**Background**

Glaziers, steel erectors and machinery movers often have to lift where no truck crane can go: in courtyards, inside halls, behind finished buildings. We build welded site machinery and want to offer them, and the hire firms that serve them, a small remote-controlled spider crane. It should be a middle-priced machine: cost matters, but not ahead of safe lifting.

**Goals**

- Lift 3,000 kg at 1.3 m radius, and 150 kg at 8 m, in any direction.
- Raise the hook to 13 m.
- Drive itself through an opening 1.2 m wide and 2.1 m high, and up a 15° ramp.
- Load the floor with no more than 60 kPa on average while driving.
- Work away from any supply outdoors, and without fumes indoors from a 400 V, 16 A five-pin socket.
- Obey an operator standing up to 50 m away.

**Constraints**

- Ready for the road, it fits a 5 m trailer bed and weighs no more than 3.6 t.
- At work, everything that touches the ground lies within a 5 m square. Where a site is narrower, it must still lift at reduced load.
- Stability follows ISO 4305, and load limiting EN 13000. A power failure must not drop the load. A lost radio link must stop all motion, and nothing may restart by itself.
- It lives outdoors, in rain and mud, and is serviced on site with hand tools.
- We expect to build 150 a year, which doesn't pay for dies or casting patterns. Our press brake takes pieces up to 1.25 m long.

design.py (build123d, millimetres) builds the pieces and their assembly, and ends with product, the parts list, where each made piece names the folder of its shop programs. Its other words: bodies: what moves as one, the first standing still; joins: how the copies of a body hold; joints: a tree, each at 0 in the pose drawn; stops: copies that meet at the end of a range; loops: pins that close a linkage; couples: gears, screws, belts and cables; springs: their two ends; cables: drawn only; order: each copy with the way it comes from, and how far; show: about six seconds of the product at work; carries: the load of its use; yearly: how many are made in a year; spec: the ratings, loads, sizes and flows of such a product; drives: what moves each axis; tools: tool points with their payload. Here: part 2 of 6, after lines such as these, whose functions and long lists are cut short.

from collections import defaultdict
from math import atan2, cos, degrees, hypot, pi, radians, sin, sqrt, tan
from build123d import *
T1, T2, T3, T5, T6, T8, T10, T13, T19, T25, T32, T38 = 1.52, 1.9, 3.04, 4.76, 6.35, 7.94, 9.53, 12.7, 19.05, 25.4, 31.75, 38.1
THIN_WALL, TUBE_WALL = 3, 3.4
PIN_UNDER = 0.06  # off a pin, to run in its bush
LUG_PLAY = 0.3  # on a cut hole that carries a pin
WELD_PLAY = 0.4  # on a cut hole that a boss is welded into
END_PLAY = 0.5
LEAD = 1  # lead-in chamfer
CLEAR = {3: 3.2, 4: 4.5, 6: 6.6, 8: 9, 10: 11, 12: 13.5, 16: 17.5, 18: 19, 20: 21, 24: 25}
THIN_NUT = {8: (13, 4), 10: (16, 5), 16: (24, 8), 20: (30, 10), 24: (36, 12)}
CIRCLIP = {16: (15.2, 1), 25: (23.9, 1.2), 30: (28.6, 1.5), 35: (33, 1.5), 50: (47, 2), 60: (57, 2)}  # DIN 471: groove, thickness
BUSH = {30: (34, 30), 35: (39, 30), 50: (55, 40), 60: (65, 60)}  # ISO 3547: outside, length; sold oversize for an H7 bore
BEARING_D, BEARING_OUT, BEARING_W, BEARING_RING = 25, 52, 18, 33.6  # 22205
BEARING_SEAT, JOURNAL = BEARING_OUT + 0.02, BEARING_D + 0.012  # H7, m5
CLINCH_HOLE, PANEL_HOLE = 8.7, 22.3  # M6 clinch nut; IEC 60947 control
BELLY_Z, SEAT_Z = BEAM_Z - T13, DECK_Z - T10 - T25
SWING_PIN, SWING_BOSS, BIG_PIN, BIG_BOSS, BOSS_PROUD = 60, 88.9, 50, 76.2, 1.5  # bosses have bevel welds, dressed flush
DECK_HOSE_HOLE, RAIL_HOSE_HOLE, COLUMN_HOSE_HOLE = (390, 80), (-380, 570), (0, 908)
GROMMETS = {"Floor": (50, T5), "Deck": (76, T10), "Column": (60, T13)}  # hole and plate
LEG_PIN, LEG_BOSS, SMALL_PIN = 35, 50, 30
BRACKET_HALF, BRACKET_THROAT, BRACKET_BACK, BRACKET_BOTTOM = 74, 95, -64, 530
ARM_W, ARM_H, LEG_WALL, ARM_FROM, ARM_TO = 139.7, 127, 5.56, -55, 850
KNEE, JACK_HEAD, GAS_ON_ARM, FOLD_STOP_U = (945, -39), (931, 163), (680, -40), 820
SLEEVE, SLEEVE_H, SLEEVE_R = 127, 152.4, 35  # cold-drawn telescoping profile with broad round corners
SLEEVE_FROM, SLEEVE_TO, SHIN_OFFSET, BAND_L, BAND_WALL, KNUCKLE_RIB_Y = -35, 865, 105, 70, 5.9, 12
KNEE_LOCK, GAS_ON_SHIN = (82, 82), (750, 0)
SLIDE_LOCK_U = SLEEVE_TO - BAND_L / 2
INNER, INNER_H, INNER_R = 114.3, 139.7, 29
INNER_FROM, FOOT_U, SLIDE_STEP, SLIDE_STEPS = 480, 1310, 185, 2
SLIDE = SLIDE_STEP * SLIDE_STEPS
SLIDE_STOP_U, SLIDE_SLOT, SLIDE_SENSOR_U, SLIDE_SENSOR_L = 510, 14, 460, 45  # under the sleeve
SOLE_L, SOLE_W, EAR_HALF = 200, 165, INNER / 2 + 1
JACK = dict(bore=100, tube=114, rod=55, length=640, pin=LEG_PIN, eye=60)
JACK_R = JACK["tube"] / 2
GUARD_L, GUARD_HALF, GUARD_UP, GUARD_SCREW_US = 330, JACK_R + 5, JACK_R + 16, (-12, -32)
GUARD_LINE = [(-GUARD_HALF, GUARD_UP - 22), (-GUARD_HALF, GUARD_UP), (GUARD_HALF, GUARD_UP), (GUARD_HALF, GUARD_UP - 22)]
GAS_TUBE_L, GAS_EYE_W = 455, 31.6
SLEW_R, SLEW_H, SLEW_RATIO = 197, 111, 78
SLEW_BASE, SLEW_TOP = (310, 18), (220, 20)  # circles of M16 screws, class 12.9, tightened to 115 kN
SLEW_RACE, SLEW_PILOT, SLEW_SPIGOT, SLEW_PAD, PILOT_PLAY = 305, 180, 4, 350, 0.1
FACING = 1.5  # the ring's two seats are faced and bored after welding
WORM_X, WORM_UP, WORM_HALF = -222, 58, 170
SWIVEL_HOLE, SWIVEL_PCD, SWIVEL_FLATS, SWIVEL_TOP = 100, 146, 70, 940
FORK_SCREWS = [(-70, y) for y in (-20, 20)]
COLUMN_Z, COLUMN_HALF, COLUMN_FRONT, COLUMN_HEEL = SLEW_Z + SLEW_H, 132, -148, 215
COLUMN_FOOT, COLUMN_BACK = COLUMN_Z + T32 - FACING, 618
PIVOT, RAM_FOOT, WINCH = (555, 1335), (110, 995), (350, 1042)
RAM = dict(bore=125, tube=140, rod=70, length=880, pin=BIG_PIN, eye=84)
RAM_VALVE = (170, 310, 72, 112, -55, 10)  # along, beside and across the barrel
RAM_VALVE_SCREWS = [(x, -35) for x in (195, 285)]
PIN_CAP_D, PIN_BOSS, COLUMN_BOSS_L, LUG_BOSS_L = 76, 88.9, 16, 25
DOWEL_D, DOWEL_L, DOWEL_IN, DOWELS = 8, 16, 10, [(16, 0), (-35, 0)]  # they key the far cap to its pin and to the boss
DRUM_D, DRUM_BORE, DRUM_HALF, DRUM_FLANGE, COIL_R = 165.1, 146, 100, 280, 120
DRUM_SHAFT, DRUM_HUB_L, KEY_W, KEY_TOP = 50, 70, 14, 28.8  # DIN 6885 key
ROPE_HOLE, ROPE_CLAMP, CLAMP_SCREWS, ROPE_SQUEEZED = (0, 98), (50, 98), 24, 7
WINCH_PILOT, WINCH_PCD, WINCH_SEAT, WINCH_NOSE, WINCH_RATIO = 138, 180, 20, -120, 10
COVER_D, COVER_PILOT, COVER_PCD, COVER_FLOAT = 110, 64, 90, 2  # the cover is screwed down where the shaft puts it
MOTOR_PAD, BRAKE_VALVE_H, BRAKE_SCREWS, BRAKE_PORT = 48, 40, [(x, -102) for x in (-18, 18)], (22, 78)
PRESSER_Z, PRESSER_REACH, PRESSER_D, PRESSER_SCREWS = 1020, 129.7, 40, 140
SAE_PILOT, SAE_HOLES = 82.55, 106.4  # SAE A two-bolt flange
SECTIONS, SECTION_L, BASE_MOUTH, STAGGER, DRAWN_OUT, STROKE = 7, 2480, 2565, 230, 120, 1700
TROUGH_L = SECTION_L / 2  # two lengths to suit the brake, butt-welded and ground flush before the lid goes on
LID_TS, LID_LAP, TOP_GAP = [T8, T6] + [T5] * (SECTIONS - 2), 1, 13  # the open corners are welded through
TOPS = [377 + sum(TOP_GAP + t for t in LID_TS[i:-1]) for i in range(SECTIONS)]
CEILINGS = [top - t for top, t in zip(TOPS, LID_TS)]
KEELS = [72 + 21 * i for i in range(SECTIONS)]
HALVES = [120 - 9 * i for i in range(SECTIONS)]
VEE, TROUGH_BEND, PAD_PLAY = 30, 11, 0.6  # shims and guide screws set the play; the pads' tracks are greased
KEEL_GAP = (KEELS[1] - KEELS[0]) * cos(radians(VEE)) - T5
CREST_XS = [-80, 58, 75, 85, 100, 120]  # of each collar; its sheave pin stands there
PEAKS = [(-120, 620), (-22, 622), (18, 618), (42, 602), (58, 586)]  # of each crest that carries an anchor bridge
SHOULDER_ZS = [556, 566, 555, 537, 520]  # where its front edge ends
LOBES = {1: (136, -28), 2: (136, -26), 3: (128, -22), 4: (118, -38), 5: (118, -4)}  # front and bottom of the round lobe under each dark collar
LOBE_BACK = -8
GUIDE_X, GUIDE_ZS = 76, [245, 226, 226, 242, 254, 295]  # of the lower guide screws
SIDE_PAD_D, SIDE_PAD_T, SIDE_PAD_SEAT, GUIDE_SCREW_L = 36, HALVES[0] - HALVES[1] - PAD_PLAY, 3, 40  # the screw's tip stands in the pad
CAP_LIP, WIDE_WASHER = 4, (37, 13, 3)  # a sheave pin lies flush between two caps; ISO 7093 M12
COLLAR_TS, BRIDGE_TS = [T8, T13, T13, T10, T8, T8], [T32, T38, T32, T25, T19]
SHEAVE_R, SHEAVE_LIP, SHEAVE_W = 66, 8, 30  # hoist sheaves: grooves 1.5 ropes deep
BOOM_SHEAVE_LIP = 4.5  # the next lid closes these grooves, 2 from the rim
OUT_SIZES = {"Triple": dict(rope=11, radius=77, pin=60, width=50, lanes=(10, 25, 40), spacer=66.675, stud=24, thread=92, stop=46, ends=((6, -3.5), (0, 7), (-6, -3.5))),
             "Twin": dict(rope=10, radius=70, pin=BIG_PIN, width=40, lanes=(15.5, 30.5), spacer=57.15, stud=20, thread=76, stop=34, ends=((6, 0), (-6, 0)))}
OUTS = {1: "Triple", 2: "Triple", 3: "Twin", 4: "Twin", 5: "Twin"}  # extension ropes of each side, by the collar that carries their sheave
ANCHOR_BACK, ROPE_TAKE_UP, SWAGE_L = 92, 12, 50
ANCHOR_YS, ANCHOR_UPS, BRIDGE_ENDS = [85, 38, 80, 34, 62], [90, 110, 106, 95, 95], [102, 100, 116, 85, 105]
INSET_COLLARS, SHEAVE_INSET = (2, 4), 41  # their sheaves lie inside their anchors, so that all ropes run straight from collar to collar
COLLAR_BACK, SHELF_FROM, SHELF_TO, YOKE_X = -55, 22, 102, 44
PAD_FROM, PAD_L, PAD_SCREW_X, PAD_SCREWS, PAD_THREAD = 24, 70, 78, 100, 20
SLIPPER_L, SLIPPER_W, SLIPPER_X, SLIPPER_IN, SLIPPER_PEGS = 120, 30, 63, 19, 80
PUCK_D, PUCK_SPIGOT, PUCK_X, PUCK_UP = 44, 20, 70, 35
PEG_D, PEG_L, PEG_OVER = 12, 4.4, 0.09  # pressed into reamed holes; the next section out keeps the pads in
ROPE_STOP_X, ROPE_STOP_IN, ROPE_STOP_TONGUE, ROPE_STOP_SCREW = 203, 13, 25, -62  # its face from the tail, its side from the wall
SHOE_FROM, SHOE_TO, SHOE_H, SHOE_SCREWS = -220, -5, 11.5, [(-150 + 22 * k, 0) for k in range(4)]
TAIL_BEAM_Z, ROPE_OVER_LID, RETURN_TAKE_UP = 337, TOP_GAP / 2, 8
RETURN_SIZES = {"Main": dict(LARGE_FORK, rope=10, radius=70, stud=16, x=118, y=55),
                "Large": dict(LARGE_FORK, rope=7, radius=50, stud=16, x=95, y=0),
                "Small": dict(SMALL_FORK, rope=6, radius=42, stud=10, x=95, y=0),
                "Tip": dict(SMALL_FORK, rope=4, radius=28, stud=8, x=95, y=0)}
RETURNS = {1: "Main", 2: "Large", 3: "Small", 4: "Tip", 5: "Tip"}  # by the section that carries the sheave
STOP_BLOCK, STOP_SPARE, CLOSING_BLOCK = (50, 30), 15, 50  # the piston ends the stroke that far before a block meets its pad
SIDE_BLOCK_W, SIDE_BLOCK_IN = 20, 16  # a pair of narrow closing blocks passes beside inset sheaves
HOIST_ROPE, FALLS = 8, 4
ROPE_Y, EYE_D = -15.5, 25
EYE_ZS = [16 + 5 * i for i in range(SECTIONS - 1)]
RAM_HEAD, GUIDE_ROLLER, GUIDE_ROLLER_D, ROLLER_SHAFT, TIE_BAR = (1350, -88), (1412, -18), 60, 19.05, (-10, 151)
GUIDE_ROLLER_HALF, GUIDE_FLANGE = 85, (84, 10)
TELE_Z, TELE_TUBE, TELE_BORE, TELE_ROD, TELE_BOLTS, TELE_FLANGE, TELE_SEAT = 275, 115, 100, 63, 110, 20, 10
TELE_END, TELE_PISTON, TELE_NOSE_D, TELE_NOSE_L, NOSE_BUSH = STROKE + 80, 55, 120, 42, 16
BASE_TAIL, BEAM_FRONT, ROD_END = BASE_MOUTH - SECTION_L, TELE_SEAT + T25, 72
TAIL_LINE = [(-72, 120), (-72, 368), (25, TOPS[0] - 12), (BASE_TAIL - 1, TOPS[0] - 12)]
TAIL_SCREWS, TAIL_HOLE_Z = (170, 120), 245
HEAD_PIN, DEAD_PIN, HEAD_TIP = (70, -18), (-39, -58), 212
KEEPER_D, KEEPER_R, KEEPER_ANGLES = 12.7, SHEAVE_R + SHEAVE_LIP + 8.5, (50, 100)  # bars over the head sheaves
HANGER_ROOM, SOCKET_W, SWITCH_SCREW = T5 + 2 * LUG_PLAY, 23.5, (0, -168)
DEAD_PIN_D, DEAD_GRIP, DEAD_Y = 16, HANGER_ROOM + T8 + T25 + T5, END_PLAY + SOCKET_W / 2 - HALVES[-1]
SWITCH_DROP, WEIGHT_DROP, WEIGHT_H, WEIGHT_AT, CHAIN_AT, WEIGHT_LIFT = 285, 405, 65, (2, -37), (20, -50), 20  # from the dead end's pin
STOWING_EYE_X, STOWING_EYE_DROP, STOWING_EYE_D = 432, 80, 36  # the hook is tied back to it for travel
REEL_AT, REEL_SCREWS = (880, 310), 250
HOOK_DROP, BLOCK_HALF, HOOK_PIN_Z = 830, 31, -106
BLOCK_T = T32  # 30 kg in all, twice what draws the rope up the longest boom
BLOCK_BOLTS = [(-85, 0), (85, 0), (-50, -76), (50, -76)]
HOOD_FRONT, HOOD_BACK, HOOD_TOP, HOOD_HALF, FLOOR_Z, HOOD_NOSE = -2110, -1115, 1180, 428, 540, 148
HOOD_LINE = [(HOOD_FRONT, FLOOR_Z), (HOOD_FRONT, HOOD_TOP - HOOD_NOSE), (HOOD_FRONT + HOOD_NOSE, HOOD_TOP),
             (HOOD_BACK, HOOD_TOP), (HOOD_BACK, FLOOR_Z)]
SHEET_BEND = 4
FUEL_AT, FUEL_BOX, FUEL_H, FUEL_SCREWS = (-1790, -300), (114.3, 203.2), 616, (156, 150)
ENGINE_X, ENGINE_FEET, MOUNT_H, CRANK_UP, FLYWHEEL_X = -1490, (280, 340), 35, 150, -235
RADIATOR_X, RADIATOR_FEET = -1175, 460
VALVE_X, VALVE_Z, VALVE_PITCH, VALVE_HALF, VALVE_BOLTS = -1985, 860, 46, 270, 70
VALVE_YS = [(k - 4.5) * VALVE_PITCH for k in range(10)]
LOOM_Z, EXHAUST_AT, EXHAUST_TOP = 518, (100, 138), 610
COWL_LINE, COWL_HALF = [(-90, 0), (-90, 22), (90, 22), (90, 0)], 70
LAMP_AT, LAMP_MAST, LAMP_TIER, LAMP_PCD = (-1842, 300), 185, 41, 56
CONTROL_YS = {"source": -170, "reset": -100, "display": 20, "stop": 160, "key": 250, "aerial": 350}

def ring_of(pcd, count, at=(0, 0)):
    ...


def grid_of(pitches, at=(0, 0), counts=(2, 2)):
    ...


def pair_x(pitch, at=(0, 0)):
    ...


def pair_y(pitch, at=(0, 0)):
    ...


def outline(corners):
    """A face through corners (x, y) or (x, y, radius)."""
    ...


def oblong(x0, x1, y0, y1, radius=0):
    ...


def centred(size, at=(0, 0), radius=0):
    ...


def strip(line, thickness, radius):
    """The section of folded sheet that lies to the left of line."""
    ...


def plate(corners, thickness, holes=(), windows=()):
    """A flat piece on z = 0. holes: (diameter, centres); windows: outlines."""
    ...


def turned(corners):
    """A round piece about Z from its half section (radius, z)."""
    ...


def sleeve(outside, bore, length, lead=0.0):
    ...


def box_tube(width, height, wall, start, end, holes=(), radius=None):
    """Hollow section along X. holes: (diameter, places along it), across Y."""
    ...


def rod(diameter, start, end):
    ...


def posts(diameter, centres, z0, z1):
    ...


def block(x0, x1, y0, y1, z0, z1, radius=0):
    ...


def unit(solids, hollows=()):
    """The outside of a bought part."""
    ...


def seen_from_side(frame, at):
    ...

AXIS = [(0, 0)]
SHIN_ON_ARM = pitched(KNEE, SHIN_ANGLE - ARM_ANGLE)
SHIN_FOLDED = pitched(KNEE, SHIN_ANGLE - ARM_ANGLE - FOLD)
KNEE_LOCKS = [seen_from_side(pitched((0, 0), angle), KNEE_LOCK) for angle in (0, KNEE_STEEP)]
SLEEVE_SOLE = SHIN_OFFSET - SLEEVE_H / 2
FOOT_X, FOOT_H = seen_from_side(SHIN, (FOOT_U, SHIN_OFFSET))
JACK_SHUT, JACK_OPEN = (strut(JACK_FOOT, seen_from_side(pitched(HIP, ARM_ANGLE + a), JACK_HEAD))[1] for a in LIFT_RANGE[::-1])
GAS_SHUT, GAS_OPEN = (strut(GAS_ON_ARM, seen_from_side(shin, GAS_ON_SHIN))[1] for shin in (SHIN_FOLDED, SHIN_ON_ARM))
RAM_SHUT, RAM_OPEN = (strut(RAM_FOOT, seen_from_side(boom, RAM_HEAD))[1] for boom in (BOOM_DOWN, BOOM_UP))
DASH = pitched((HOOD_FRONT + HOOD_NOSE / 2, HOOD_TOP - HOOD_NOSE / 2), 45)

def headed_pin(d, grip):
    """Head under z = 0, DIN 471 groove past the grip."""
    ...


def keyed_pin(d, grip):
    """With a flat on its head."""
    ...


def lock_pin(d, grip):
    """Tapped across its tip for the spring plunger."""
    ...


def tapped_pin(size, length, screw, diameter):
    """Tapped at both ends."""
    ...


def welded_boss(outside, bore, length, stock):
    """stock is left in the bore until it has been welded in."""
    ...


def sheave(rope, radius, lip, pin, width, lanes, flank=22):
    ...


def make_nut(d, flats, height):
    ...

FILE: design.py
def make_knee_cheek():
    locks = [seen_from_side(shin, KNEE_LOCK) for shin in (SHIN_ON_ARM, SHIN_FOLDED)]
    return plate([(655, -58, 10), (655, 50, 10), (785, 92, 150), (905, 222, 50), (997, 217, 40), (1142, 78, 30), (1108, -125, 60), (1010, -174, 60),
                  (835, -176, 45), (755, -62, 80)], T13, [(LEG_PIN, [KNEE, JACK_HEAD]), (SMALL_PIN + 0.5, locks), (8, [GAS_ON_ARM])])


def make_knee_cap():
    return plate(oblong(0, 175, -ARM_W / 2, ARM_W / 2), T6)


def make_knee_stop():
    return plate(oblong(-ARM_W / 2, ARM_W / 2, SHIN_OFFSET - 10, SHIN_OFFSET + SLEEVE_H / 2), T25)


def make_fold_stop():
    (u0, w0), (u1, w1) = (seen_from_side(SHIN_FOLDED, (u, SLEEVE_SOLE)) for u in (0, SLEEVE_TO))
    return plate(oblong(-45, 45, w0 + (w1 - w0) * (FOLD_STOP_U - u0) / (u1 - u0), -ARM_H / 2), T13)


def make_knee_pin():
    return keyed_pin(LEG_PIN, ARM_W + 2 * T13)


def make_knee_lock_pin():
    return lock_pin(SMALL_PIN, ARM_W + 2 * T13)


def make_sleeve_tube():
    with BuildPart() as tube:
        add(box_tube(SLEEVE, SLEEVE_H, LEG_WALL, SLEEVE_FROM, SLEEVE_TO, [(SMALL_PIN + 0.5, [SLIDE_LOCK_U])], SLEEVE_R))
        with Locations(*[(u, 0, w - SHIN_OFFSET) for u, w in KNEE_LOCKS]):
            Cylinder(SMALL_PIN / 2 + 0.25, SLEEVE, rotation=(90, 0, 0), mode=Mode.SUBTRACT)
        for d, u in ((12, SLIDE_STOP_U), (18, SLIDE_SENSOR_U)):
            add(posts(CLEAR[d], [(u, 0)], -SLEEVE_H / 2, LEG_WALL - SLEEVE_H / 2), mode=Mode.SUBTRACT)
    return tube.part


def make_slide_stop_pad():
    return plate(oblong(SLIDE_SENSOR_U - 22, SLIDE_STOP_U + 20, -20, 20, 8), T13, [(12, [(SLIDE_STOP_U, 0)]), (18, [(SLIDE_SENSOR_U, 0)])])


def make_slide_sensor():
    """Its face lies flush in the sleeve, which the inner tube uncovers only when it is fully out."""
    return unit([make_nut(18, 24, 8), *posts(18, AXIS, -T13 - LEG_WALL + END_PLAY, SLIDE_SENSOR_L - T13 - LEG_WALL)])


def make_sleeve_band():
    return box_tube(ARM_W, SLEEVE_H + 2 * T6, BAND_WALL, -BAND_L / 2, BAND_L / 2, [(SMALL_PIN + 1, [0])], SLEEVE_R + T6)


def make_knuckle_plate():
    return plate([(-44, -44, 42), (34, -44, 40), (95, 48, 60), (200, 70, 10), (200, 135, 10), (SLEEVE_FROM + 8, 142, 8), (SLEEVE_FROM + 8, 70), (-44, 40)], T5,
                 [(LEG_BOSS + 0.2, AXIS), (SMALL_PIN + 0.5, KNEE_LOCKS)])


def make_knuckle_rib():
    sole, r = SLEEVE_SOLE, LEG_BOSS / 2 + 0.1
    return plate([(SLEEVE_FROM, sole), (-43, -43, 41), (34, -43, 38), (100, sole), (r, sole), (r, -r, r - 0.1), (-r, -r, r - 0.1), (-r, sole)], T13)


def make_knee_boss(stock=0):
    return welded_boss(LEG_BOSS - 0.2, BUSH[LEG_PIN][0], ARM_W - 2 * END_PLAY, stock)


def make_spring_lug():
    return plate([(-18, -18, 16), (18, -18, 16), (26, 115, 5), (-26, 115, 5)], T13, [(8, AXIS)])


def make_slide_lock_pin():
    return lock_pin(SMALL_PIN, ARM_W)


def slide_slot():
    """Its inner end meets the stop screw when the last lock holes are in line."""
    with BuildSketch() as slot:
        with Locations((SLIDE_STOP_U - 6 + (SLIDE + 16) / 2, 0)):
            SlotOverall(SLIDE + 16, SLIDE_SLOT)
    return slot.face()


def make_inner_tube():
    with BuildPart() as tube:
        add(box_tube(INNER, INNER_H, LEG_WALL, INNER_FROM, FOOT_U + 35, [(SMALL_PIN + 0.5, [FOOT_U] + [SLIDE_LOCK_U + k * SLIDE_STEP for k in range(SLIDE_STEPS + 1)])], INNER_R))
        extrude(Pos(0, 0, -INNER_H / 2) * slide_slot(), amount=LEG_WALL, mode=Mode.SUBTRACT)
    return tube.part


def make_leg_handle():
    return plate([(-72, -83, 42), (72, -83, 42), (72, 160, 25), (-72, 160, 25)], T8,
                 windows=[centred((INNER + WELD_PLAY, INNER_H + WELD_PLAY), radius=INNER_R), oblong(-56, 56, 90, 144, 14)])


def make_foot_sole():
    return plate(centred((SOLE_L, SOLE_W), radius=20), T10)


def make_foot_ear():
    sole, toe = T10 - FOOT_H, SOLE_L / 2 - 12
    return plate([(-toe, sole), (toe, sole), (toe, sole + 10), (0, 56, 34), (-toe, sole + 10)], T10, [(SMALL_PIN + LUG_PLAY, AXIS)])


def make_foot_pin():
    return headed_pin(SMALL_PIN, 2 * (EAR_HALF + T10))


def cylinder_barrel(size, half_width, fittings):
    """Cross tube on the origin, open toward +X."""
    neck, end = size["eye"] / 2 - 4, size["length"]
    return unit([rod(size["eye"], (0, -half_width, 0), (0, half_width, 0)), rod(size["tube"], (neck, 0, 0), (end, 0, 0)), *fittings],
                [rod(size["pin"], (0, -half_width, 0), (0, half_width, 0)), rod(size["bore"], (neck + 20, 0, 0), (end - 45, 0, 0)),
                 rod(size["rod"] + 0.1, (end - 46, 0, 0), (end, 0, 0))])


def cylinder_rod(size, half_width, shut, fittings=(), hollows=()):
    """Cross tube on the origin, piston toward -X."""
    piston = size["eye"] / 2 + 16 - shut
    return unit([rod(size["eye"], (0, -half_width, 0), (0, half_width, 0)), rod(size["rod"], (piston, 0, 0), (0, 0, 0)),
                 rod(size["bore"] - 0.1, (piston, 0, 0), (piston + 50, 0, 0)), *fittings], [rod(size["pin"], (0, -half_width, 0), (0, half_width, 0)), *hollows])


def make_leg_barrel():
    lock_valve, port = block(80, 170, -32, 32, JACK_R - 16, JACK_R + 40, 4), JACK["length"] - 55
    return cylinder_barrel(JACK, BRACKET_HALF - END_PLAY, [lock_valve, rod(10, (170, 0, JACK_R + 7), (port, 0, JACK_R + 7)),
                                                           block(port - 12, port + 12, -12, 12, JACK_R - 4, JACK_R + 14)])


def make_leg_rod():
    screws = [(u, 0) for u in GUARD_SCREW_US]
    return cylinder_rod(JACK, ARM_W / 2 - END_PLAY, JACK_SHUT, [block(-42, -2, -14, 14, 10, GUARD_UP)], posts(6, screws, GUARD_UP - 14, GUARD_UP))


def make_rod_guard():
    with BuildPart() as guard:
        with BuildSketch(Plane.XZ):
            add(strip(GUARD_LINE, T3, SHEET_BEND))
        extrude(amount=GUARD_L)
        add(posts(CLEAR[6], [(0, u) for u in GUARD_SCREW_US], GUARD_UP, GUARD_UP + T3), mode=Mode.SUBTRACT)
    return guard.part


def gas_eye(diameter, shift=0):
    return rod(diameter, (0, shift - GAS_EYE_W / 2, 0), (0, shift + GAS_EYE_W / 2, 0))


def make_gas_tube():
    return unit([gas_eye(20), rod(12, (0, 0, 0), (20, 0, 0)), rod(22, (16, 0, 0), (GAS_TUBE_L, 0, 0))],
                [gas_eye(10.1), rod(18, (24, 0, 0), (GAS_TUBE_L - 15, 0, 0)), rod(10.1, (30, 0, 0), (GAS_TUBE_L, 0, 0))])


def make_gas_rod():
    piston, shift = 24 - GAS_SHUT, (SLEEVE - ARM_W) / 2
    return unit([gas_eye(20, shift), rod(10, (piston, 0, 0), (0, 0, 0)), rod(17.9, (piston, 0, 0), (piston + 15, 0, 0))], [gas_eye(10.1, shift)])


# Slew drive, column and winch


def make_slew_housing():
    ends = [(WORM_X, y, WORM_UP) for y in (-WORM_HALF, WORM_HALF)]
    case = turned([(80, -SLEW_SPIGOT), (SLEW_PILOT / 2 - LEAD, -SLEW_SPIGOT), (SLEW_PILOT / 2, LEAD - SLEW_SPIGOT), (SLEW_PILOT / 2, 0), (170, 0), (170, 26), (SLEW_R, 30), (SLEW_R, 98), (80, 98)])
    wheel_room = turned([(SLEW_RACE / 2, 34), (189, 34), (189, 99), (79, 99), (79, 84), (SLEW_RACE / 2, 84)])
    flange = block(WORM_X - 68, WORM_X + 68, -WORM_HALF, 18 - WORM_HALF, WORM_UP - 48, WORM_UP + 48)
    return unit([case, rod(92, *ends), block(WORM_X, -150, -110, 110, 28, 92), flange],
                [wheel_room, rod(68, ends[0], (WORM_X, WORM_HALF - 15, WORM_UP)), rod(SAE_PILOT + 0.05, ends[0], (WORM_X, 7 - WORM_HALF, WORM_UP)),
                 *posts(16, ring_of(*SLEW_BASE), 0, 32), *[rod(12, (x, -WORM_HALF, WORM_UP), (x, 18 - WORM_HALF, WORM_UP)) for x, _ in pair_x(SAE_HOLES, (WORM_X, 0))]])


def make_slew_ring():
    race, pilot, top = SLEW_RACE / 2 + 0.05, SLEW_PILOT / 2, SLEW_H + SLEW_SPIGOT
    return unit([turned([(race, 34.1), (187, 34.1), (187, 99), (SLEW_R - 2, 99), (SLEW_R - 2, SLEW_H), (pilot, SLEW_H), (pilot, top - LEAD), (pilot - LEAD, top), (80, top),
                         (80, 84.1), (race, 84.1)])], posts(16, ring_of(*SLEW_TOP), SLEW_H - 26, SLEW_H))


def keyed_bore(depth):
    """For an orbital motor's 25 mm shaft with its 8 mm key."""
    return [*posts(25.04, AXIS, 0, depth), block(-4.02, 4.02, 0, 15.8, 0, depth)]


def make_slew_worm():
    return unit(posts(67.9, AXIS, 8, 2 * WORM_HALF - 15.1), keyed_bore(48))


def make_orbital_motor():
    """SAE A flange on z = 0, body toward -z."""
    flange = Solid.extrude(outline([(-95, 0, 14), (0, -54, 40), (95, 0, 14), (0, 54, 40)]), (0, 0, -14))
    return unit([flange, turned([(0, -140), (47, -140, 10), (47, -75), (40, -70), (40, 0), (SAE_PILOT / 2, 0), (SAE_PILOT / 2, 6), (0, 6)]), block(-28, 28, -MOTOR_PAD, MOTOR_PAD, -125, -80, 4)],
                posts(CLEAR[12], pair_x(SAE_HOLES), -14, 0) + posts(25.1, AXIS, -60, 6) + posts(35.1, AXIS, -60, -50) + posts(19, pair_x(SAE_HOLES), -140, -14)
                + [rod(8, (x, MOTOR_PAD, z), (x, MOTOR_PAD - 14, z)) for x, z in BRAKE_SCREWS])


def make_brake_valve():
    """In the motor's frame, on its port face."""
    top = MOTOR_PAD + BRAKE_VALVE_H
    return unit([block(-30, 30, MOTOR_PAD, top, -125, -80)], [rod(CLEAR[8], (x, MOTOR_PAD, z), (x, top, z)) for x, z in BRAKE_SCREWS])


def make_orbital_shaft():
    return unit([*posts(25, AXIS, -59.9, 45), *posts(35, AXIS, -59.9, -50.1), block(-4, 4, 0, 15.5, 12, 44)])


def make_swivel_body():
    """Hangs from its flange on z = 0."""
    pilot = (SWIVEL_HOLE - PILOT_PLAY) / 2
    return unit([turned([(0, -125), (58, -125), (58, -12), (86, -12), (86, 0), (pilot, 0), (pilot, 7), (pilot - LEAD, 8), (40.05, 8), (40.05, -100),
                         (46.05, -100), (46.05, -110), (0, -110)])],
                posts(CLEAR[10], ring_of(SWIVEL_PCD, 4), -12, 0))


def make_swivel_spindle():
    top, flats = SWIVEL_TOP - SEAT_Z, COLUMN_FOOT - 5 - SEAT_Z
    return unit([turned([(0, -109.9), (46, -109.9), (46, -100.1), (40, -100.1), (40, top - 25), (25, top - 25), (25, top), (0, top)])],
                [block(-50, 50, y, y + 20, flats, top) for y in (SWIVEL_FLATS / 2, -SWIVEL_FLATS / 2 - 20)])


def make_swivel_fork():
    jaw = SWIVEL_FLATS / 2 + END_PLAY
    return plate([(-84, -34, 5), (-55, -52, 5), (28, -52, 5), (28, -jaw), (-43, -jaw), (-43, jaw), (28, jaw), (28, 52, 5), (-55, 52, 5), (-84, 34, 5)], T13, [(CLEAR[8], FORK_SCREWS)])


def column_base_blank(stock=0):
    return plate(oblong(COLUMN_FRONT - 4, COLUMN_HEEL, -COLUMN_HALF - 26, COLUMN_HALF + 26, 15), T32 - FACING + stock,
                 [(SWIVEL_HOLE, AXIS), (CLEAR[16], ring_of(*SLEW_TOP)), (8, FORK_SCREWS)])


def make_column_base():
    """Its faced side lies upward."""
    with BuildPart() as base:
        add(column_base_blank())
        add(posts(SLEW_PILOT + PILOT_PLAY, AXIS, T32 - FACING - SLEW_SPIGOT - 1, T32), mode=Mode.SUBTRACT)
    return base.part


def column_cheek(winch_holes):
    return plate([(COLUMN_FRONT, COLUMN_FOOT), (COLUMN_HEEL, COLUMN_FOOT), (283, 893, 60), (546, 903, 40), (640, 1000, 40), (648, 1436, 90), (385, 1416, 300), (228, 1340, 400),
                  (-55, 1098, 400), (COLUMN_FRONT, 980, 60)], T13, [(PIN_BOSS + WELD_PLAY, [PIVOT, RAM_FOOT]), *winch_holes])


def make_near_column_cheek():
    return column_cheek([(COVER_PILOT + 2 * COVER_FLOAT, [WINCH]), (8, ring_of(COVER_PCD, 4, WINCH))])


def make_far_column_cheek():
    return column_cheek([(WINCH_PILOT + LUG_PLAY, [WINCH]), (12, ring_of(WINCH_PCD, 6, WINCH)), (GROMMETS["Column"][0], [COLUMN_HOSE_HOLE])])


def make_column_front():
    return plate(oblong(-COLUMN_HALF, COLUMN_HALF, COLUMN_FOOT, 965), T10)


def make_column_back():
    return plate(oblong(-COLUMN_HALF, COLUMN_HALF, 1005, 1230), T10, [(CLEAR[8], pair_x(PRESSER_SCREWS, (0, PRESSER_Z)))], [centred((130, 160), (0, 1115), 60)])


def make_pin_boss(length, stock=0):
    with BuildPart() as boss:
        add(welded_boss(PIN_BOSS, BIG_PIN, length, stock))
        add(posts(DOWEL_D, DOWELS[1:], 0, length), mode=Mode.SUBTRACT)
    return boss.part


def capped_pin(length):
    with BuildPart() as pin:
        add(tapped_pin(BIG_PIN, length, 12, BIG_PIN - PIN_UNDER))
        with Locations((*DOWELS[0], length - DOWEL_IN - 1)):
            add(turned([(0, -0.3 * DOWEL_D), (DOWEL_D / 2, 0), (DOWEL_D / 2, DOWEL_IN + 1), (0, DOWEL_IN + 1)]), mode=Mode.SUBTRACT)
    return pin.part


def make_column_pin():
    return capped_pin(2 * (COLUMN_HALF + COLUMN_BOSS_L))


def make_lug_pin():
    return capped_pin(2 * (HALVES[0] + LUG_BOSS_L))


def make_keeper_cap():
    return plate(PIN_BOSS, T6, [(CLEAR[12], AXIS), (DOWEL_D + LUG_PLAY, DOWELS)])


def make_spring_pin():
    return sleeve(DOWEL_D, DOWEL_D - 3, DOWEL_L)


def make_pin_cap():
    return plate(PIN_CAP_D, T6, [(CLEAR[12], AXIS)])


def ram_valve_threads():
    return [((x, RAM_VALVE[2], z), (x, RAM_VALVE[2] - 14, z)) for x, z in RAM_VALVE_SCREWS]


def make_luff_barrel():
    pad, port = block(180, 300, 40, RAM_VALVE[2], -45, 0), RAM["length"] - 60
    barrel = cylinder_barrel(RAM, COLUMN_HALF - END_PLAY, [pad, rod(14, (RAM_VALVE[1], 82, 0), (port, 82, 0)), block(port - 15, port + 15, 64, 92, -15, 15)])
    return unit([barrel], [rod(8, *ends) for ends in ram_valve_threads()])


def make_counterbalance_valve():
    return unit([block(*RAM_VALVE, 4)], [rod(CLEAR[8], (x, RAM_VALVE[2], z), (x, RAM_VALVE[3], z)) for x, z in RAM_VALVE_SCREWS])


def make_luff_rod():
    return cylinder_rod(RAM, HALVES[0] - END_PLAY, RAM_SHUT)


def make_drum_core():
    return sleeve(DRUM_D, DRUM_BORE, 2 * DRUM_HALF)


def make_drum_flange():
    return plate(DRUM_FLANGE, T10, [(BIG_BOSS + WELD_PLAY, AXIS), (12, [ROPE_HOLE]), (8, pair_y(CLAMP_SCREWS, ROPE_CLAMP))])


def make_drum_ring():
    return plate(DRUM_FLANGE, T10, [(DRUM_BORE, AXIS)])


def make_drum_web():
    return plate(DRUM_BORE - WELD_PLAY, T10, [(BIG_BOSS + WELD_PLAY, AXIS)])


def drum_hub_blank(stock=0):
    return welded_boss(BIG_BOSS, DRUM_SHAFT, DRUM_HUB_L, stock)


def make_drum_hub():
    with BuildPart() as hub:
        add(drum_hub_blank())
        add(block(0, KEY_TOP, -KEY_W / 2, KEY_W / 2, 0, DRUM_HUB_L), mode=Mode.SUBTRACT)
    return hub.part


def make_rope_coil():
    """Its inner end leaves through the flange under z = 0 and lies in the clamp."""
    y, face = ROPE_HOLE[1], -1 - T10
    return unit([sleeve(2 * COIL_R, DRUM_D, 2 * DRUM_HALF - 2), *posts(HOIST_ROPE, [ROPE_HOLE], face - 1, 1),
                 block(-4.5, ROPE_CLAMP[0] + 25, y - 4.5, y + 4.5, face - ROPE_SQUEEZED, face, 4)])


def make_rope_clamp():
    return plate(centred((32, CLAMP_SCREWS + 24), radius=6), T6, [(CLEAR[8], pair_y(CLAMP_SCREWS))])


def make_presser_arm():
    """Its foot lies on x = 0; a spring in it lays the roller on the rope, and a switch opens at the last three wraps."""
    arms = [block(-PRESSER_REACH - 10, -7, y - 3, y + 3, -10, 10) for y in (-91, 91)]
    return unit([block(-14, 0, -94, 94, -12, 12), *arms, block(-44, -13, 40, 80, -12, 12), rod(12, (-PRESSER_REACH, -91, 0), (-PRESSER_REACH, 91, 0))],
                [rod(8, (0, y, 0), (-13, y, 0)) for _, y in pair_y(PRESSER_SCREWS)])


def make_presser_roller():
    return sleeve(PRESSER_D, 12.1, 175)


def make_winch_gearbox():
    """Flange on z = 0; brake and gears lie toward -z, inside the drum, so that the leg stows beside the motor."""
    r, seat, mid = WINCH_PILOT / 2, SAE_PILOT / 2 + 0.03, WINCH_NOSE / 2
    return unit([turned([(30.05, WINCH_NOSE), (r, WINCH_NOSE, 6), (r, 0), (103, 0), (103, 14), (70, 14), (70, WINCH_SEAT), (seat, WINCH_SEAT), (seat, WINCH_SEAT - 7),
                         (22.05, WINCH_SEAT - 7), (22.05, mid), (30.05, mid)]), *posts(14, [(BRAKE_PORT[0], -BRAKE_PORT[1])], 14, WINCH_SEAT)],
                posts(CLEAR[12], ring_of(WINCH_PCD, 6), 0, 14) + posts(12, pair_x(SAE_HOLES), 0, WINCH_SEAT))


def make_winch_shaft():
    top, shoulder, step = WINCH_NOSE / 2 - 0.1, WINCH_NOSE - 4, -T13 - 2 * COLUMN_HALF
    return unit([turned([(0, top), (30, top), (30, shoulder), (DRUM_SHAFT / 2 - 0.02, shoulder), (DRUM_SHAFT / 2 - 0.02, step + 3), (15.5, step + 3), (15.5, step),
                         (JOURNAL / 2, step), (JOURNAL / 2, step - BEARING_W), (0, step - BEARING_W)]),
                 block(0, KEY_TOP - 0.3, 0.02 - KEY_W / 2, KEY_W / 2 - 0.02, shoulder - DRUM_HUB_L + 2, shoulder - 2)])


def make_winch_sun():
    return unit(posts(44, AXIS, 8, WINCH_SEAT - WINCH_NOSE / 2 - END_PLAY), keyed_bore(48))


def make_bearing_cover():
    """Its spigot points to +z."""
    seat, pilot, rim = BEARING_SEAT / 2, COVER_PILOT / 2, COVER_D / 2
    return unit([turned([(0, -14), (rim - 3, -14), (rim, -11), (rim, 0), (pilot, 0), (pilot, T13 - LEAD), (pilot - LEAD, T13), (seat + LEAD, T13), (seat, T13 - LEAD),
                         (seat, T13 - BEARING_W), (22, T13 - BEARING_W), (22, -8), (0, -8)])], posts(CLEAR[8], ring_of(COVER_PCD, 4), -14, 0))


# Boom


def trough_line(i):
    half, chine = HALVES[i], KEELS[i] + HALVES[i] * tan(radians(VEE))
    return [(-half, CEILINGS[i]), (-half, chine), (0, KEELS[i]), (half, chine), (half, CEILINGS[i])]


def make_trough(i):
    """Half the length of section i, along Y; the holes take the keel pucks at the tail and drain at the mouth."""
    with BuildPart() as trough:
        with BuildSketch(Plane.XZ):
            add(strip(trough_line(i), T5, TROUGH_BEND))
        extrude(amount=TROUGH_L)
        if i:
            with Locations(*[Pos(0, PUCK_X - TROUGH_L, KEELS[i]) * Rot(0, -side * VEE, 0) * Pos(side * PUCK_UP, 0, 0) for side in (-1, 1)]):
                Cylinder(PUCK_SPIGOT / 2, 3 * T5, mode=Mode.SUBTRACT)
    return trough.part

def rope_stop_y(i):
    return HALVES[i] - ROPE_STOP_IN - OUT_SIZES[OUTS[i - 1]]["stop"] / 2


def rope_stop_window(size, length, at=(0, 0)):
    return centred((length + END_PLAY, size["stop"] + 2 * END_PLAY), (at[0] - (length + END_PLAY) / 2, at[1]), 3)


def make_lid(i):
    holes, slots, half = [], [], HALVES[i] - T5 + LID_LAP
    if i:
        holes.append((PEG_D, grid_of((SLIPPER_PEGS, 2 * (HALVES[i] - SLIPPER_IN)), (SLIPPER_X - SECTION_L, 0))))
    if i + 1 in RETURNS:
        holes.append((CLEAR[10], [(x, RETURN_SIZES[RETURNS[i + 1]]["y"]) for x, _ in SHOE_SCREWS]))
    if i in RETURNS:
        size = RETURN_SIZES[RETURNS[i]]
        slots.append(centred((2 * size["radius"] + 14, size["gap"]), (size["x"] - SECTION_L, size["y"]), 3))
    if i - 1 in OUTS:
        slots += [rope_stop_window(OUT_SIZES[OUTS[i - 1]], SWAGE_L + ROPE_STOP_TONGUE, at) for at in pair_y(2 * rope_stop_y(i), (ROPE_STOP_X - SECTION_L, 0))]
    return plate(oblong(-SECTION_L, 0, -half, half), LID_TS[i], holes, slots)


def collar_pin_at(i):
    return CREST_XS[i], TOPS[i + 1] + ROPE_OVER_LID + OUT_SIZES[OUTS[i]]["radius"]


def sheave_face(i):
    """The outer face of the sheaves of collar i."""
    return HALVES[i] - END_PLAY - SHEAVE_INSET * (i in INSET_COLLARS)


def lane_ys(i):
    """Of their grooves, from the outermost in; an inset sheave is turned round."""
    size = OUT_SIZES[OUTS[i]]
    return [sheave_face(i) - lane for lane in sorted(size["width"] - z if i in INSET_COLLARS else z for z in size["lanes"])]


def guide_screws(i):
    return [(max(CREST_XS[i] - 8, 20), TOPS[i] - 48), (GUIDE_X, GUIDE_ZS[i])]


def collar_lobe(i):
    """The cheek's lower part, which carries the pad shelf and the rope's yoke."""
    keel = KEELS[i]
    if i not in LOBES:
        low = EYE_ZS[i] - 38
        return [(COLLAR_BACK, keel + 85, 30), (SHELF_FROM - 8, keel + 15, 30), (SHELF_FROM - 2, low, 25), (SHELF_TO + 8, low, 25), (132, keel + 40, 60)]
    front, low = LOBES[i]
    belly, tip = low + 112, (front - LOBE_BACK) / 2 - 8
    return [(COLLAR_BACK, keel + 100, 60), (LOBE_BACK, keel + 22, 60), (LOBE_BACK + 11, low, tip), (front - 11, low, tip), (front, belly, 400), (front - 4, keel + 60, 200)]


def make_collar_cheek(i):
    x, top = CREST_XS[i], TOPS[i]
    if i < len(PEAKS):
        back = x - ANCHOR_BACK - BRIDGE_TS[i] - 7
        crest = [(max(x + 62, 52), top - 20, 60), (x + 58, SHOULDER_ZS[i], 55 if i else 40), (*PEAKS[i], 35), (x - 136, top + ANCHOR_UPS[i] + (36 if i else 18), 22 if i else 15),
                 (back, top + 25, 40), (min(back + 10, COLLAR_BACK), top - 25, 30)]
    else:
        crest = [(x + 36, top - 70, 80), (x + 46, top + 101, 46), (x - 50, top + 101, 46), (x - 70, top - 10, 20), (COLLAR_BACK, top - 25, 10)]
    pin = [(OUT_SIZES[OUTS[i]]["pin"] + LUG_PLAY, [collar_pin_at(i)])] if i else []
    return plate(collar_lobe(i) + crest, COLLAR_TS[i], [(20, guide_screws(i)), *pin])


def make_pad_shelf(i):
    return plate(oblong(SHELF_FROM, SHELF_TO, -HALVES[i], HALVES[i]), T13, [(CLEAR[8], pair_y(PAD_SCREWS, (PAD_SCREW_X, 0)))])


def make_rope_yoke(i):
    return plate(oblong(-HALVES[i], HALVES[i], EYE_ZS[i] - 30, KEELS[i] - T13), T13, [(EYE_D, [(ROPE_Y, EYE_ZS[i])])])


def make_anchor_bridge(i):
    """Each end is welded down both faces, short of the nuts, and across its top"""
    y, up, stud = ANCHOR_YS[i], ANCHOR_UPS[i], OUT_SIZES[OUTS[i + 1]]["stud"]
    side = [(HALVES[i], 4), (HALVES[i], BRIDGE_ENDS[i]), (min(y + 18, HALVES[i] - 10), up + stud - 3, 10)]
    return plate(side + [(-c[0], *c[1:]) for c in side[::-1]], BRIDGE_TS[i], [(CLEAR[stud], pair_x(2 * y, (0, up)))])


def make_collar_pin(i, diameter=None):
    size = OUT_SIZES[OUTS[i]]["pin"]
    return tapped_pin(size, 2 * (HALVES[i] + COLLAR_TS[i]), 12, diameter or size - PIN_UNDER)


def make_collar_cap(size):
    return plate(size["pin"] + 2 * CAP_LIP, T5, [(CLEAR[12], AXIS)])


def make_side_pad():
    """Its sliding face lies on z = 0."""
    r, seat, floor = SIDE_PAD_D / 2, 20.5 / 2, SIDE_PAD_T - SIDE_PAD_SEAT
    return turned([(0, 0), (r - 2, 0), (r, 2), (r, SIDE_PAD_T - 0.5), (r - 0.5, SIDE_PAD_T), (seat + 0.5, SIDE_PAD_T), (seat, SIDE_PAD_T - 0.5), (seat, floor), (0, floor)])


def make_guide_screw():
    with BuildPart() as screw:
        add(posts(20, AXIS, 0, GUIDE_SCREW_L))
        with BuildSketch(Plane.XY.offset(GUIDE_SCREW_L)):
            RegularPolygon(5, 6, major_radius=False)
        extrude(amount=-10, mode=Mode.SUBTRACT)
    return screw.part


def make_collar_spacer(i):
    size = OUT_SIZES[OUTS[i]]
    return sleeve(size["spacer"], size["spacer"] - 2 * THIN_WALL, 2 * (sheave_face(i) - size["width"] - END_PLAY))


def make_side_spacer(i):
    size = OUT_SIZES[OUTS[i]]
    return sleeve(size["spacer"], size["spacer"] - 2 * THIN_WALL, SHEAVE_INSET - END_PLAY)


def make_collar_sheave(size):
    return sheave(size["rope"], size["radius"], BOOM_SHEAVE_LIP, size["pin"], size["width"], size["lanes"], flank=14)


def make_hoist_sheave():
    return sheave(HOIST_ROPE, SHEAVE_R, SHEAVE_LIP, SMALL_PIN, SHEAVE_W, [SHEAVE_W / 2])


def make_mouth_pad(i):
    """Stands on end: the vee opens toward +Y. It fills collar i from cheek to cheek, so that it bears under the walls of the next section."""
    half, root, screw = HALVES[i] - END_PLAY, KEELS[1] - KEELS[0] - PAD_PLAY, PAD_SCREW_X - PAD_FROM
    wing = root + HALVES[i + 1] * tan(radians(VEE))
    side = [(half - 8, 0), (half, 8), (half, wing, 2), (HALVES[i + 1], wing)]
    with BuildPart() as pad:
        with BuildSketch():
            add(outline([*side, (0, root, 12), *[(-c[0], *c[1:]) for c in side[::-1]]]))
        extrude(amount=PAD_L)
        add([rod(8, (x, 0, screw), (x, PAD_THREAD, screw)) for x, _ in pair_x(PAD_SCREWS)], mode=Mode.SUBTRACT)
    return pad.part


def make_slipper_shim():
    """The middle one of a set from 0.3 to 3, picked to suit each pair of sections."""
    return plate(centred((SLIPPER_L, SLIPPER_W), radius=6), T1, [(PEG_D + 1, pair_x(SLIPPER_PEGS))])


def make_top_slipper():
    """Its sliding face lies on z = 0, and two pegs stand on its back."""
    with BuildPart() as slipper:
        with BuildSketch():
            RectangleRounded(SLIPPER_L, SLIPPER_W, 6)
        extrude(amount=TOP_GAP - PAD_PLAY - T1)
        with BuildSketch(Plane.XY.offset(TOP_GAP - PAD_PLAY - T1)):
            with Locations(*pair_x(SLIPPER_PEGS)):
                Circle((PEG_D + PEG_OVER) / 2)
        extrude(amount=T1 + PEG_L)
    return slipper.part


def make_keel_puck():
    sole, r, spigot = PAD_PLAY - KEEL_GAP, PUCK_D / 2, (PUCK_SPIGOT + PEG_OVER) / 2
    return turned([(0, sole), (r - 2, sole), (r, sole + 2), (r, 0), (spigot, 0), (spigot, T5 - LEAD), (spigot - 0.5, T5), (0, T5)])


def make_rope_eye():
    r, (groove, clip), z, end = EYE_D / 2 + 0.025, CIRCLIP[EYE_D], T13 + END_PLAY, T13 + 6
    return turned([(10, -5), (16, -5), (16.5, -4.5), (16.5, 0), (r, 0), (r, z), (groove / 2, z), (groove / 2, z + clip + 0.1), (r, z + clip + 0.1),
                   (r, end - LEAD), (r - LEAD, end), (10, end), (8.5, end - 1.5), (8.5, -3.5)])


def make_stop_block():
    return plate(centred(STOP_BLOCK, radius=3), T10)


def make_rope_stop(size):
    """The inner end of a set of extension ropes. Its face at x = 0 bears in the windows of lid and seat; z = 0 is the top of the lid."""
    half = size["stop"] / 2
    return unit([block(-SWAGE_L, 0, -half, half, -14, 11.5, 4), block(-SWAGE_L - ROPE_STOP_TONGUE, -10, -half, half, -T5, 5.5, 4)], posts(CLEAR[10], [(ROPE_STOP_SCREW, 0)], -T5, 5.5))


def make_rope_seat(size):
    half = size["stop"] / 2 + 7.5
    return plate(oblong(-SWAGE_L - ROPE_STOP_TONGUE - 10, 24, -half, half, 5), T13, [(10, [(ROPE_STOP_SCREW, 0)])], [rope_stop_window(size, SWAGE_L)])


def make_closing_block():
    return plate(centred((CLOSING_BLOCK, CLOSING_BLOCK), radius=3), T19)


def make_side_closing_block():
    return plate(centred((CLOSING_BLOCK, SIDE_BLOCK_W), radius=3), T19)


def tail_pin_down(size):
    return size["radius"] - ROPE_OVER_LID


def tail_grip(size):
    return size["gap"] + 2 * size["lug"]


def return_z(i):
    """Where the return rope leaves the tail sheave of section i."""
    return TOPS[i] + ROPE_OVER_LID - 2 * RETURN_SIZES[RETURNS[i]]["radius"]


def make_tail_beam(i):
    half, size = HALVES[i] - T5, RETURN_SIZES[RETURNS[i - 1]]
    lower_edge = [(-half, TAIL_BEAM_Z), (half, TAIL_BEAM_Z)]
    if size["y"]:  # it reaches down beside the cylinder
        lower_edge[1:] = [(20, TAIL_BEAM_Z, 40), (56, TELE_Z + 34), (half, TELE_Z + 34)]
    return plate([*lower_edge, (half, CEILINGS[i]), (-half, CEILINGS[i])], T19, [(size["stud"], [(size["y"], return_z(i - 1))])])


def make_tail_lug(i):
    size, lid = RETURN_SIZES[RETURNS[i]], LID_TS[i]
    x, down, eye = size["x"], tail_pin_down(size), size["pin"] + 3
    return plate([(BEAM_FRONT, -lid), (x + 2 * size["pin"], -lid), (x + eye, -down - eye, size["pin"]), (BEAM_FRONT, -down - eye)], size["lug"],
                 [(size["pin"] + LUG_PLAY, [(x, -down)])])


def make_large_tail_sheave(size):
    return sheave(size["rope"], size["radius"], BOOM_SHEAVE_LIP, size["pin"], SHEAVE_W, [SHEAVE_W / 2])


def make_small_tail_sheave(size):
    rim, bore, hub, groove = size["radius"] + BOOM_SHEAVE_LIP, size["pin"] / 2, size["gap"] / 2 - END_PLAY, 0.53 * size["rope"]
    apex = size["radius"] - size["rope"] / 2 + groove - groove / sin(radians(22))
    half = [(bore, 0.5 - hub), (bore + 0.5, -hub), (rim - 0.5, -hub), (rim, 0.5 - hub), (rim, (apex - rim) * tan(radians(22)))]
    return turned([*half, (apex, 0, groove), *[(r, -z) for r, z in half[::-1]]])


def make_tail_pin(size):
    return headed_pin(size["pin"], tail_grip(size))


def make_rope_shoe():
    """The flat swaged end of a return rope; it hangs under a lid, and is held for its screws by its tongue at the mouth."""
    return unit([block(SHOE_FROM, SHOE_TO, -12, 12, -SHOE_H, 0, 4)], posts(10, SHOE_SCREWS, -SHOE_H, 0))


def return_neck(size):
    return THIN_NUT[size["stud"]][1] + RETURN_TAKE_UP


def make_return_stud(size):
    """The threaded swaged end of a return rope; the thread points to -z, and its lock nut stands on z = 0."""
    r, neck = size["stud"] / 2, return_neck(size)
    return turned([(0, -T19), (r, -T19), (r, neck), (r + 3, neck), (r + 3, neck + SWAGE_L - 5), (r - 1, neck + SWAGE_L), (0, neck + SWAGE_L)])


def make_rope_stud(size):
    """The outer ends of a set of extension ropes, swaged into one stud; the thread points to -z."""
    half = 10 + max(up for _, up in size["ends"])
    return unit([block(-17, 17, -half, half, 0, SWAGE_L, half - 1), *posts(size["stud"], AXIS, -size["thread"], 0)])


def make_heel_plate():
    top = TOPS[0] - 6
    return plate([(20, top, 30), (-85, 372, 30), (-80, -85, 76), (70, -80, 80), (193, -23, 200), (425, 52, 100), (600, 150, 10), (600, 180, 10), (288, 285, 500),
                  (140, 385, 200), (100, top, 10)], T10, [(BIG_BOSS + WELD_PLAY, AXIS), (31.75 + WELD_PLAY, [TIE_BAR])])


def make_pivot_boss(stock=0):
    return welded_boss(BIG_BOSS, BUSH[BIG_PIN][0], COLUMN_HALF - END_PLAY - 60, stock)


def make_tie_bar():
    return turned(oblong(0, 31.75 / 2, 0, 2 * (COLUMN_HALF - END_PLAY)))


def make_lug_plate():
    return plate([(1526, 350, 20), (1492, 78, 100), (1388, -152, 50), (1312, -148, 50), (1212, 57, 100), (1168, 131, 60), (1173, 345, 20)], T10,
                 [(PIN_BOSS + WELD_PLAY, [RAM_HEAD]), (CLEAR[10], [GUIDE_ROLLER])])


def make_lug_saddle():
    half, keel = HALVES[0], KEELS[0]
    wing = keel + (half - 15) * tan(radians(VEE))
    return plate([(-half, 38), (half, 38), (half, wing), (half - 15, wing), (0, keel), (15 - half, wing), (-half, wing)], T10)


def make_guide_roller():
    end, rim, face = GUIDE_ROLLER_HALF, GUIDE_FLANGE[0] / 2, GUIDE_ROLLER_HALF - GUIDE_FLANGE[1]
    half = [(9.75, LEAD - end), (9.75 + LEAD, -end), (rim - LEAD, -end), (rim, LEAD - end), (rim, -face), (GUIDE_ROLLER_D / 2, -face)]
    return turned(half + [(r, -z) for r, z in half[::-1]])


def make_roller_shaft():
    return tapped_pin(ROLLER_SHAFT, 2 * HALVES[0], 10, ROLLER_SHAFT)


def make_roller_spacer():
    return sleeve(25.4, 25.4 - 2 * THIN_WALL, HALVES[0] - GUIDE_ROLLER_HALF - END_PLAY)


def make_rod_bulkhead():
    return plate(oblong(-HALVES[0], HALVES[0], TELE_Z - 145, TELE_Z + 155), T32, [(38, [(0, TELE_Z)])])


def make_barrel_bulkhead():
    half, keel, shoulder, size = HALVES[1] - T5, KEELS[1] + T5 / cos(radians(VEE)), TELE_Z + 105, RETURN_SIZES[RETURNS[1]]
    chine, (near, far) = keel + half * tan(radians(VEE)), (size["y"] + s * tail_grip(size) / 2 for s in (-1, 1))
    return plate([(0, keel, TROUGH_BEND + 1), (half, chine, TROUGH_BEND + 1), (half, shoulder), (far, shoulder), (far, CEILINGS[1]), (near, CEILINGS[1]), (near, shoulder),
                  (-half, shoulder), (-half, chine, TROUGH_BEND + 1)], T25, [(TELE_NOSE_D + 2, [(0, TELE_Z)]), (12, grid_of((TELE_BOLTS, TELE_BOLTS), (0, TELE_Z)))])


def make_tail_plate():
    with BuildPart() as tail:
        with BuildSketch(Plane.XZ):
            add(strip(TAIL_LINE, T5, T8))
        extrude(amount=HALVES[0], both=True)
        with BuildSketch(Plane.YZ.offset(TAIL_LINE[0][0])):
            add(outline(centred((130, 150), (0, TAIL_HOLE_Z), 25)))
            with Locations(*grid_of(TAIL_SCREWS, (0, TAIL_HOLE_Z))):
                Circle(2)
        extrude(amount=-T5, mode=Mode.SUBTRACT)
    return tail.part


def make_tail_cover():
    at = (0, TAIL_HOLE_Z)
    return plate(centred((200, 180), at, 12), T2, [(CLEAR[4], grid_of(TAIL_SCREWS, at))])


def make_reel_pad():
    return plate(centred((REEL_SCREWS + 40, 60), radius=8), T10, [(8, pair_x(REEL_SCREWS))])


def make_stowing_eye():
    r = STOWING_EYE_D / 2 + 10
    ring = [(r, r - STOWING_EYE_DROP - 8, 15), (r, -r - STOWING_EYE_DROP, r - 3)]
    side = [(10, 0), (10, r - STOWING_EYE_DROP, 5), *ring]
    return plate(side + [(-x, *rest) for x, *rest in side[::-1]], T10, [(STOWING_EYE_D, [(0, -STOWING_EYE_DROP)])])


def make_length_reel():
    return unit([block(-REEL_SCREWS / 2 - 15, REEL_SCREWS / 2 + 15, -25, 25, 0, 4, 6), turned([(0, 4), (105, 4), (105, 80, 15), (0, 80)])], posts(CLEAR[8], pair_x(REEL_SCREWS), 0, 4))


def make_telescope_barrel():
    """Its flange ends on z = 0; the rod leaves toward -z."""
    return unit([block(-70, 70, -70, 70, -TELE_FLANGE, 0, 12), *posts(TELE_TUBE, AXIS, -60, TELE_END)],
                posts(TELE_BORE, AXIS, 0, STROKE + TELE_PISTON) + posts(TELE_ROD + 0.1, AXIS, -60, 0) + posts(10, AXIS, TELE_END - 18, TELE_END)
                + posts(CLEAR[12], grid_of((TELE_BOLTS, TELE_BOLTS)), -TELE_FLANGE, 0))


def make_barrel_nose():
    """Leads the barrel's free end into the inner sections, and slides in the last of them."""
    r, bore = TELE_NOSE_D / 2, NOSE_BUSH / 2
    return turned([(bore, 0), (r - LEAD, 0), (r, LEAD), (r, 12), (r - 20, TELE_NOSE_L), (bore, TELE_NOSE_L)])


def make_nose_bush():
    """Takes the screw's squeeze off the plastic nose."""
    r, bore = NOSE_BUSH / 2 - 0.1, CLEAR[10] / 2
    return turned([(bore, -THIN_WALL), (15, -THIN_WALL), (15, 0), (r, 0), (r, TELE_NOSE_L - 0.5), (r - 0.5, TELE_NOSE_L), (bore, TELE_NOSE_L)])


def make_telescope_rod():
    """Hollow, and fed through the M36 end under z = 0."""
    piston, r, head = STAGGER + STROKE + TELE_SEAT, TELE_ROD / 2, TELE_BORE / 2 - 0.05
    return turned([(0, -ROD_END), (18, -ROD_END), (18, 0), (r, 0), (r, piston), (head, piston), (head, piston + TELE_PISTON), (0, piston + TELE_PISTON)])


def make_head_cheek():
    top = TOPS[-1]
    return plate([(-90, top - 8, 5), (-90, 205, 30), (-64, 40, 60), (-92, -30, 25), (-48, -100, 40), (58, -114, 50), (142, -58, 50), (142, 226, 8), (HEAD_TIP + 3, 238, 5),
                  (HEAD_TIP, top + 22, 5), (20, top + 6), (0, top - 8)], T8,
                 [(SMALL_PIN + LUG_PLAY, [HEAD_PIN]), (DEAD_PIN_D + LUG_PLAY, [DEAD_PIN])], [centred((16, 80), (148, 314), 7)])


def make_head_roof():
    return plate(oblong(0, HEAD_TIP - 8 - T8, -HALVES[-1], HALVES[-1]), T5)


def make_head_nose():
    return plate(oblong(-HALVES[-1], HALVES[-1], 245, TOPS[-1] + 12), T8, [(60, [(0, 312)])])


def make_head_web():
    return plate(oblong(-HALVES[-1], HALVES[-1], 75, TOPS[-1] - 30), T8)


def make_rope_keeper():
    return turned(oblong(0, KEEPER_D / 2, 0, 2 * HALVES[-1]))


def make_head_spacer():
    return sleeve(38.1, 38.1 - 2 * TUBE_WALL, HALVES[-1] - SHEAVE_W - 3 * END_PLAY)


def make_head_pin():
    return headed_pin(SMALL_PIN, 2 * (HALVES[-1] + T8))


def make_dead_end_block():
    return plate(oblong(-18, 22, 32, 62, 3), T25)


def make_dead_end_ear():
    return plate([(-22, -22, 20), (26, -22, 20), (26, 66, 4), (-22, 66, 4)], T5, [(DEAD_PIN_D + LUG_PLAY, AXIS)])


def make_dead_end_pin():
    return headed_pin(DEAD_PIN_D, DEAD_GRIP)


def make_wedge_socket():
    """Hangs from its eye."""
    return plate([(-18, 18, 16), (18, 18, 16), (24, -70, 20), (13, -185, 4), (-13, -185, 4), (-20, -70, 20)], SOCKET_W, [(DEAD_PIN_D + 0.2, AXIS)])


def make_switch_hanger():
    return plate([(-16, 16, 14), (16, 16, 14), (11, -190, 5), (-11, -190, 5)], T5, [(DEAD_PIN_D + LUG_PLAY, AXIS), (6, [SWITCH_SCREW])])


def make_overhoist_switch():
    """In the hanger's frame, on its inner face."""
    return unit([block(-10, 20, -205, -158, -3, 0, 3), block(8, 44, -SWITCH_DROP, -195, -28, 0, 8)], posts(CLEAR[6], [SWITCH_SCREW], -3, 0))


def make_overhoist_weight():
    """A ring round the dead fall."""
    return sleeve(58, 30, WEIGHT_H, 2)


# Hook block


def make_block_cheek():
    return plate([(-72, 90, 22), (72, 90, 22), (108, -5, 35), (52, -138, 25), (-52, -138, 25), (-108, -5, 35)], BLOCK_T,
                 [(SMALL_PIN, [(0, 0), (0, HOOK_PIN_Z)]), (CLEAR[10], BLOCK_BOLTS)])


def make_block_spacer():
    return sleeve(17.462, 17.462 - 2 * THIN_WALL, 2 * BLOCK_HALF)


def make_block_pin():
    return headed_pin(SMALL_PIN, 2 * (BLOCK_HALF + BLOCK_T))


def make_hook_swivel():
    half = BLOCK_HALF - END_PLAY
    return unit([rod(52, (0, -half, 0), (0, half, 0)), *posts(46, AXIS, -56, -10)],
                [rod(SMALL_PIN + 1, (0, -half, 0), (0, half, 0)), *posts(24.1, AXIS, -56, -40), *posts(36.1, AXIS, -44, -27.9)])


def make_hook():
    back = [(-12, -62), (12, -62), (16, -80, 20), (56, -104, 45), (56, -188, 50), (-54, -188, 50), (-52, -112, 5), (-38, -112, 5)]
    throat = [(-27, -156, 24), (24, -156, 22), (24, -116, 18), (-14, -92, 12)]
    with BuildPart() as hook:
        with BuildSketch(Plane.XZ):
            add(outline(back + throat))
        extrude(amount=13, both=True)
        fillet([e for e in hook.edges() if abs(e.center().Y) > 12 and e.center().Z < -63], 4.5)
        add(posts(24, AXIS, -66, -40) + posts(36, AXIS, -43.95, -28) + posts(38, AXIS, -66, -57))
        add(rod(7, (-8, 0, -84), (-42, 0, -122)))
    return hook.part


# Housing, tanks and power


def louvres(at, counts, slot, pitches):
    return [centred(slot, centre, min(slot) / 2 - 1) for centre in grid_of(pitches, at, counts)]


def make_hood_wrap():
    with BuildPart() as wrap:
        with BuildSketch(Plane.XZ):
            add(strip(HOOD_LINE, T2, SHEET_BEND))
        extrude(amount=HOOD_HALF, both=True)
        with BuildSketch(Plane.YZ.offset(HOOD_FRONT)):  # lever slots
            with Locations(*[(y, VALVE_Z) for y in VALVE_YS[4:]]):
                SlotOverall(190, 32, rotation=90)
        extrude(amount=-T2, mode=Mode.SUBTRACT)
        with BuildSketch(Plane.YZ.offset(HOOD_BACK)):
            add([outline(slot) for slot in louvres((0, 930), (5, 11), (120, 18), (145, 40))])
        extrude(amount=T2, mode=Mode.SUBTRACT)
        for diameter, centres in ((CLEAR[20], [LAMP_AT]), (CLINCH_HOLE, ring_of(LAMP_PCD, 3, LAMP_AT)), (62, [FUEL_AT, (RADIATOR_X, 0), (ENGINE_X + EXHAUST_AT[0], EXHAUST_AT[1])])):
            add(posts(diameter, centres, HOOD_TOP, HOOD_TOP + T2), mode=Mode.SUBTRACT)
        with Locations(*[DASH * Pos(0, y, 0) for y in CONTROL_YS.values()]):
            Cylinder(PANEL_HOLE / 2, 4 * T2, mode=Mode.SUBTRACT)
    return wrap.part


def make_exhaust_cowl():
    """Keeps rain out of the pipe, and turns the gas to the sides."""
    with BuildPart() as cowl:
        with BuildSketch(Plane.XZ):
            add(strip(COWL_LINE, T2, SHEET_BEND))
        extrude(amount=COWL_HALF, both=True)
    return cowl.part
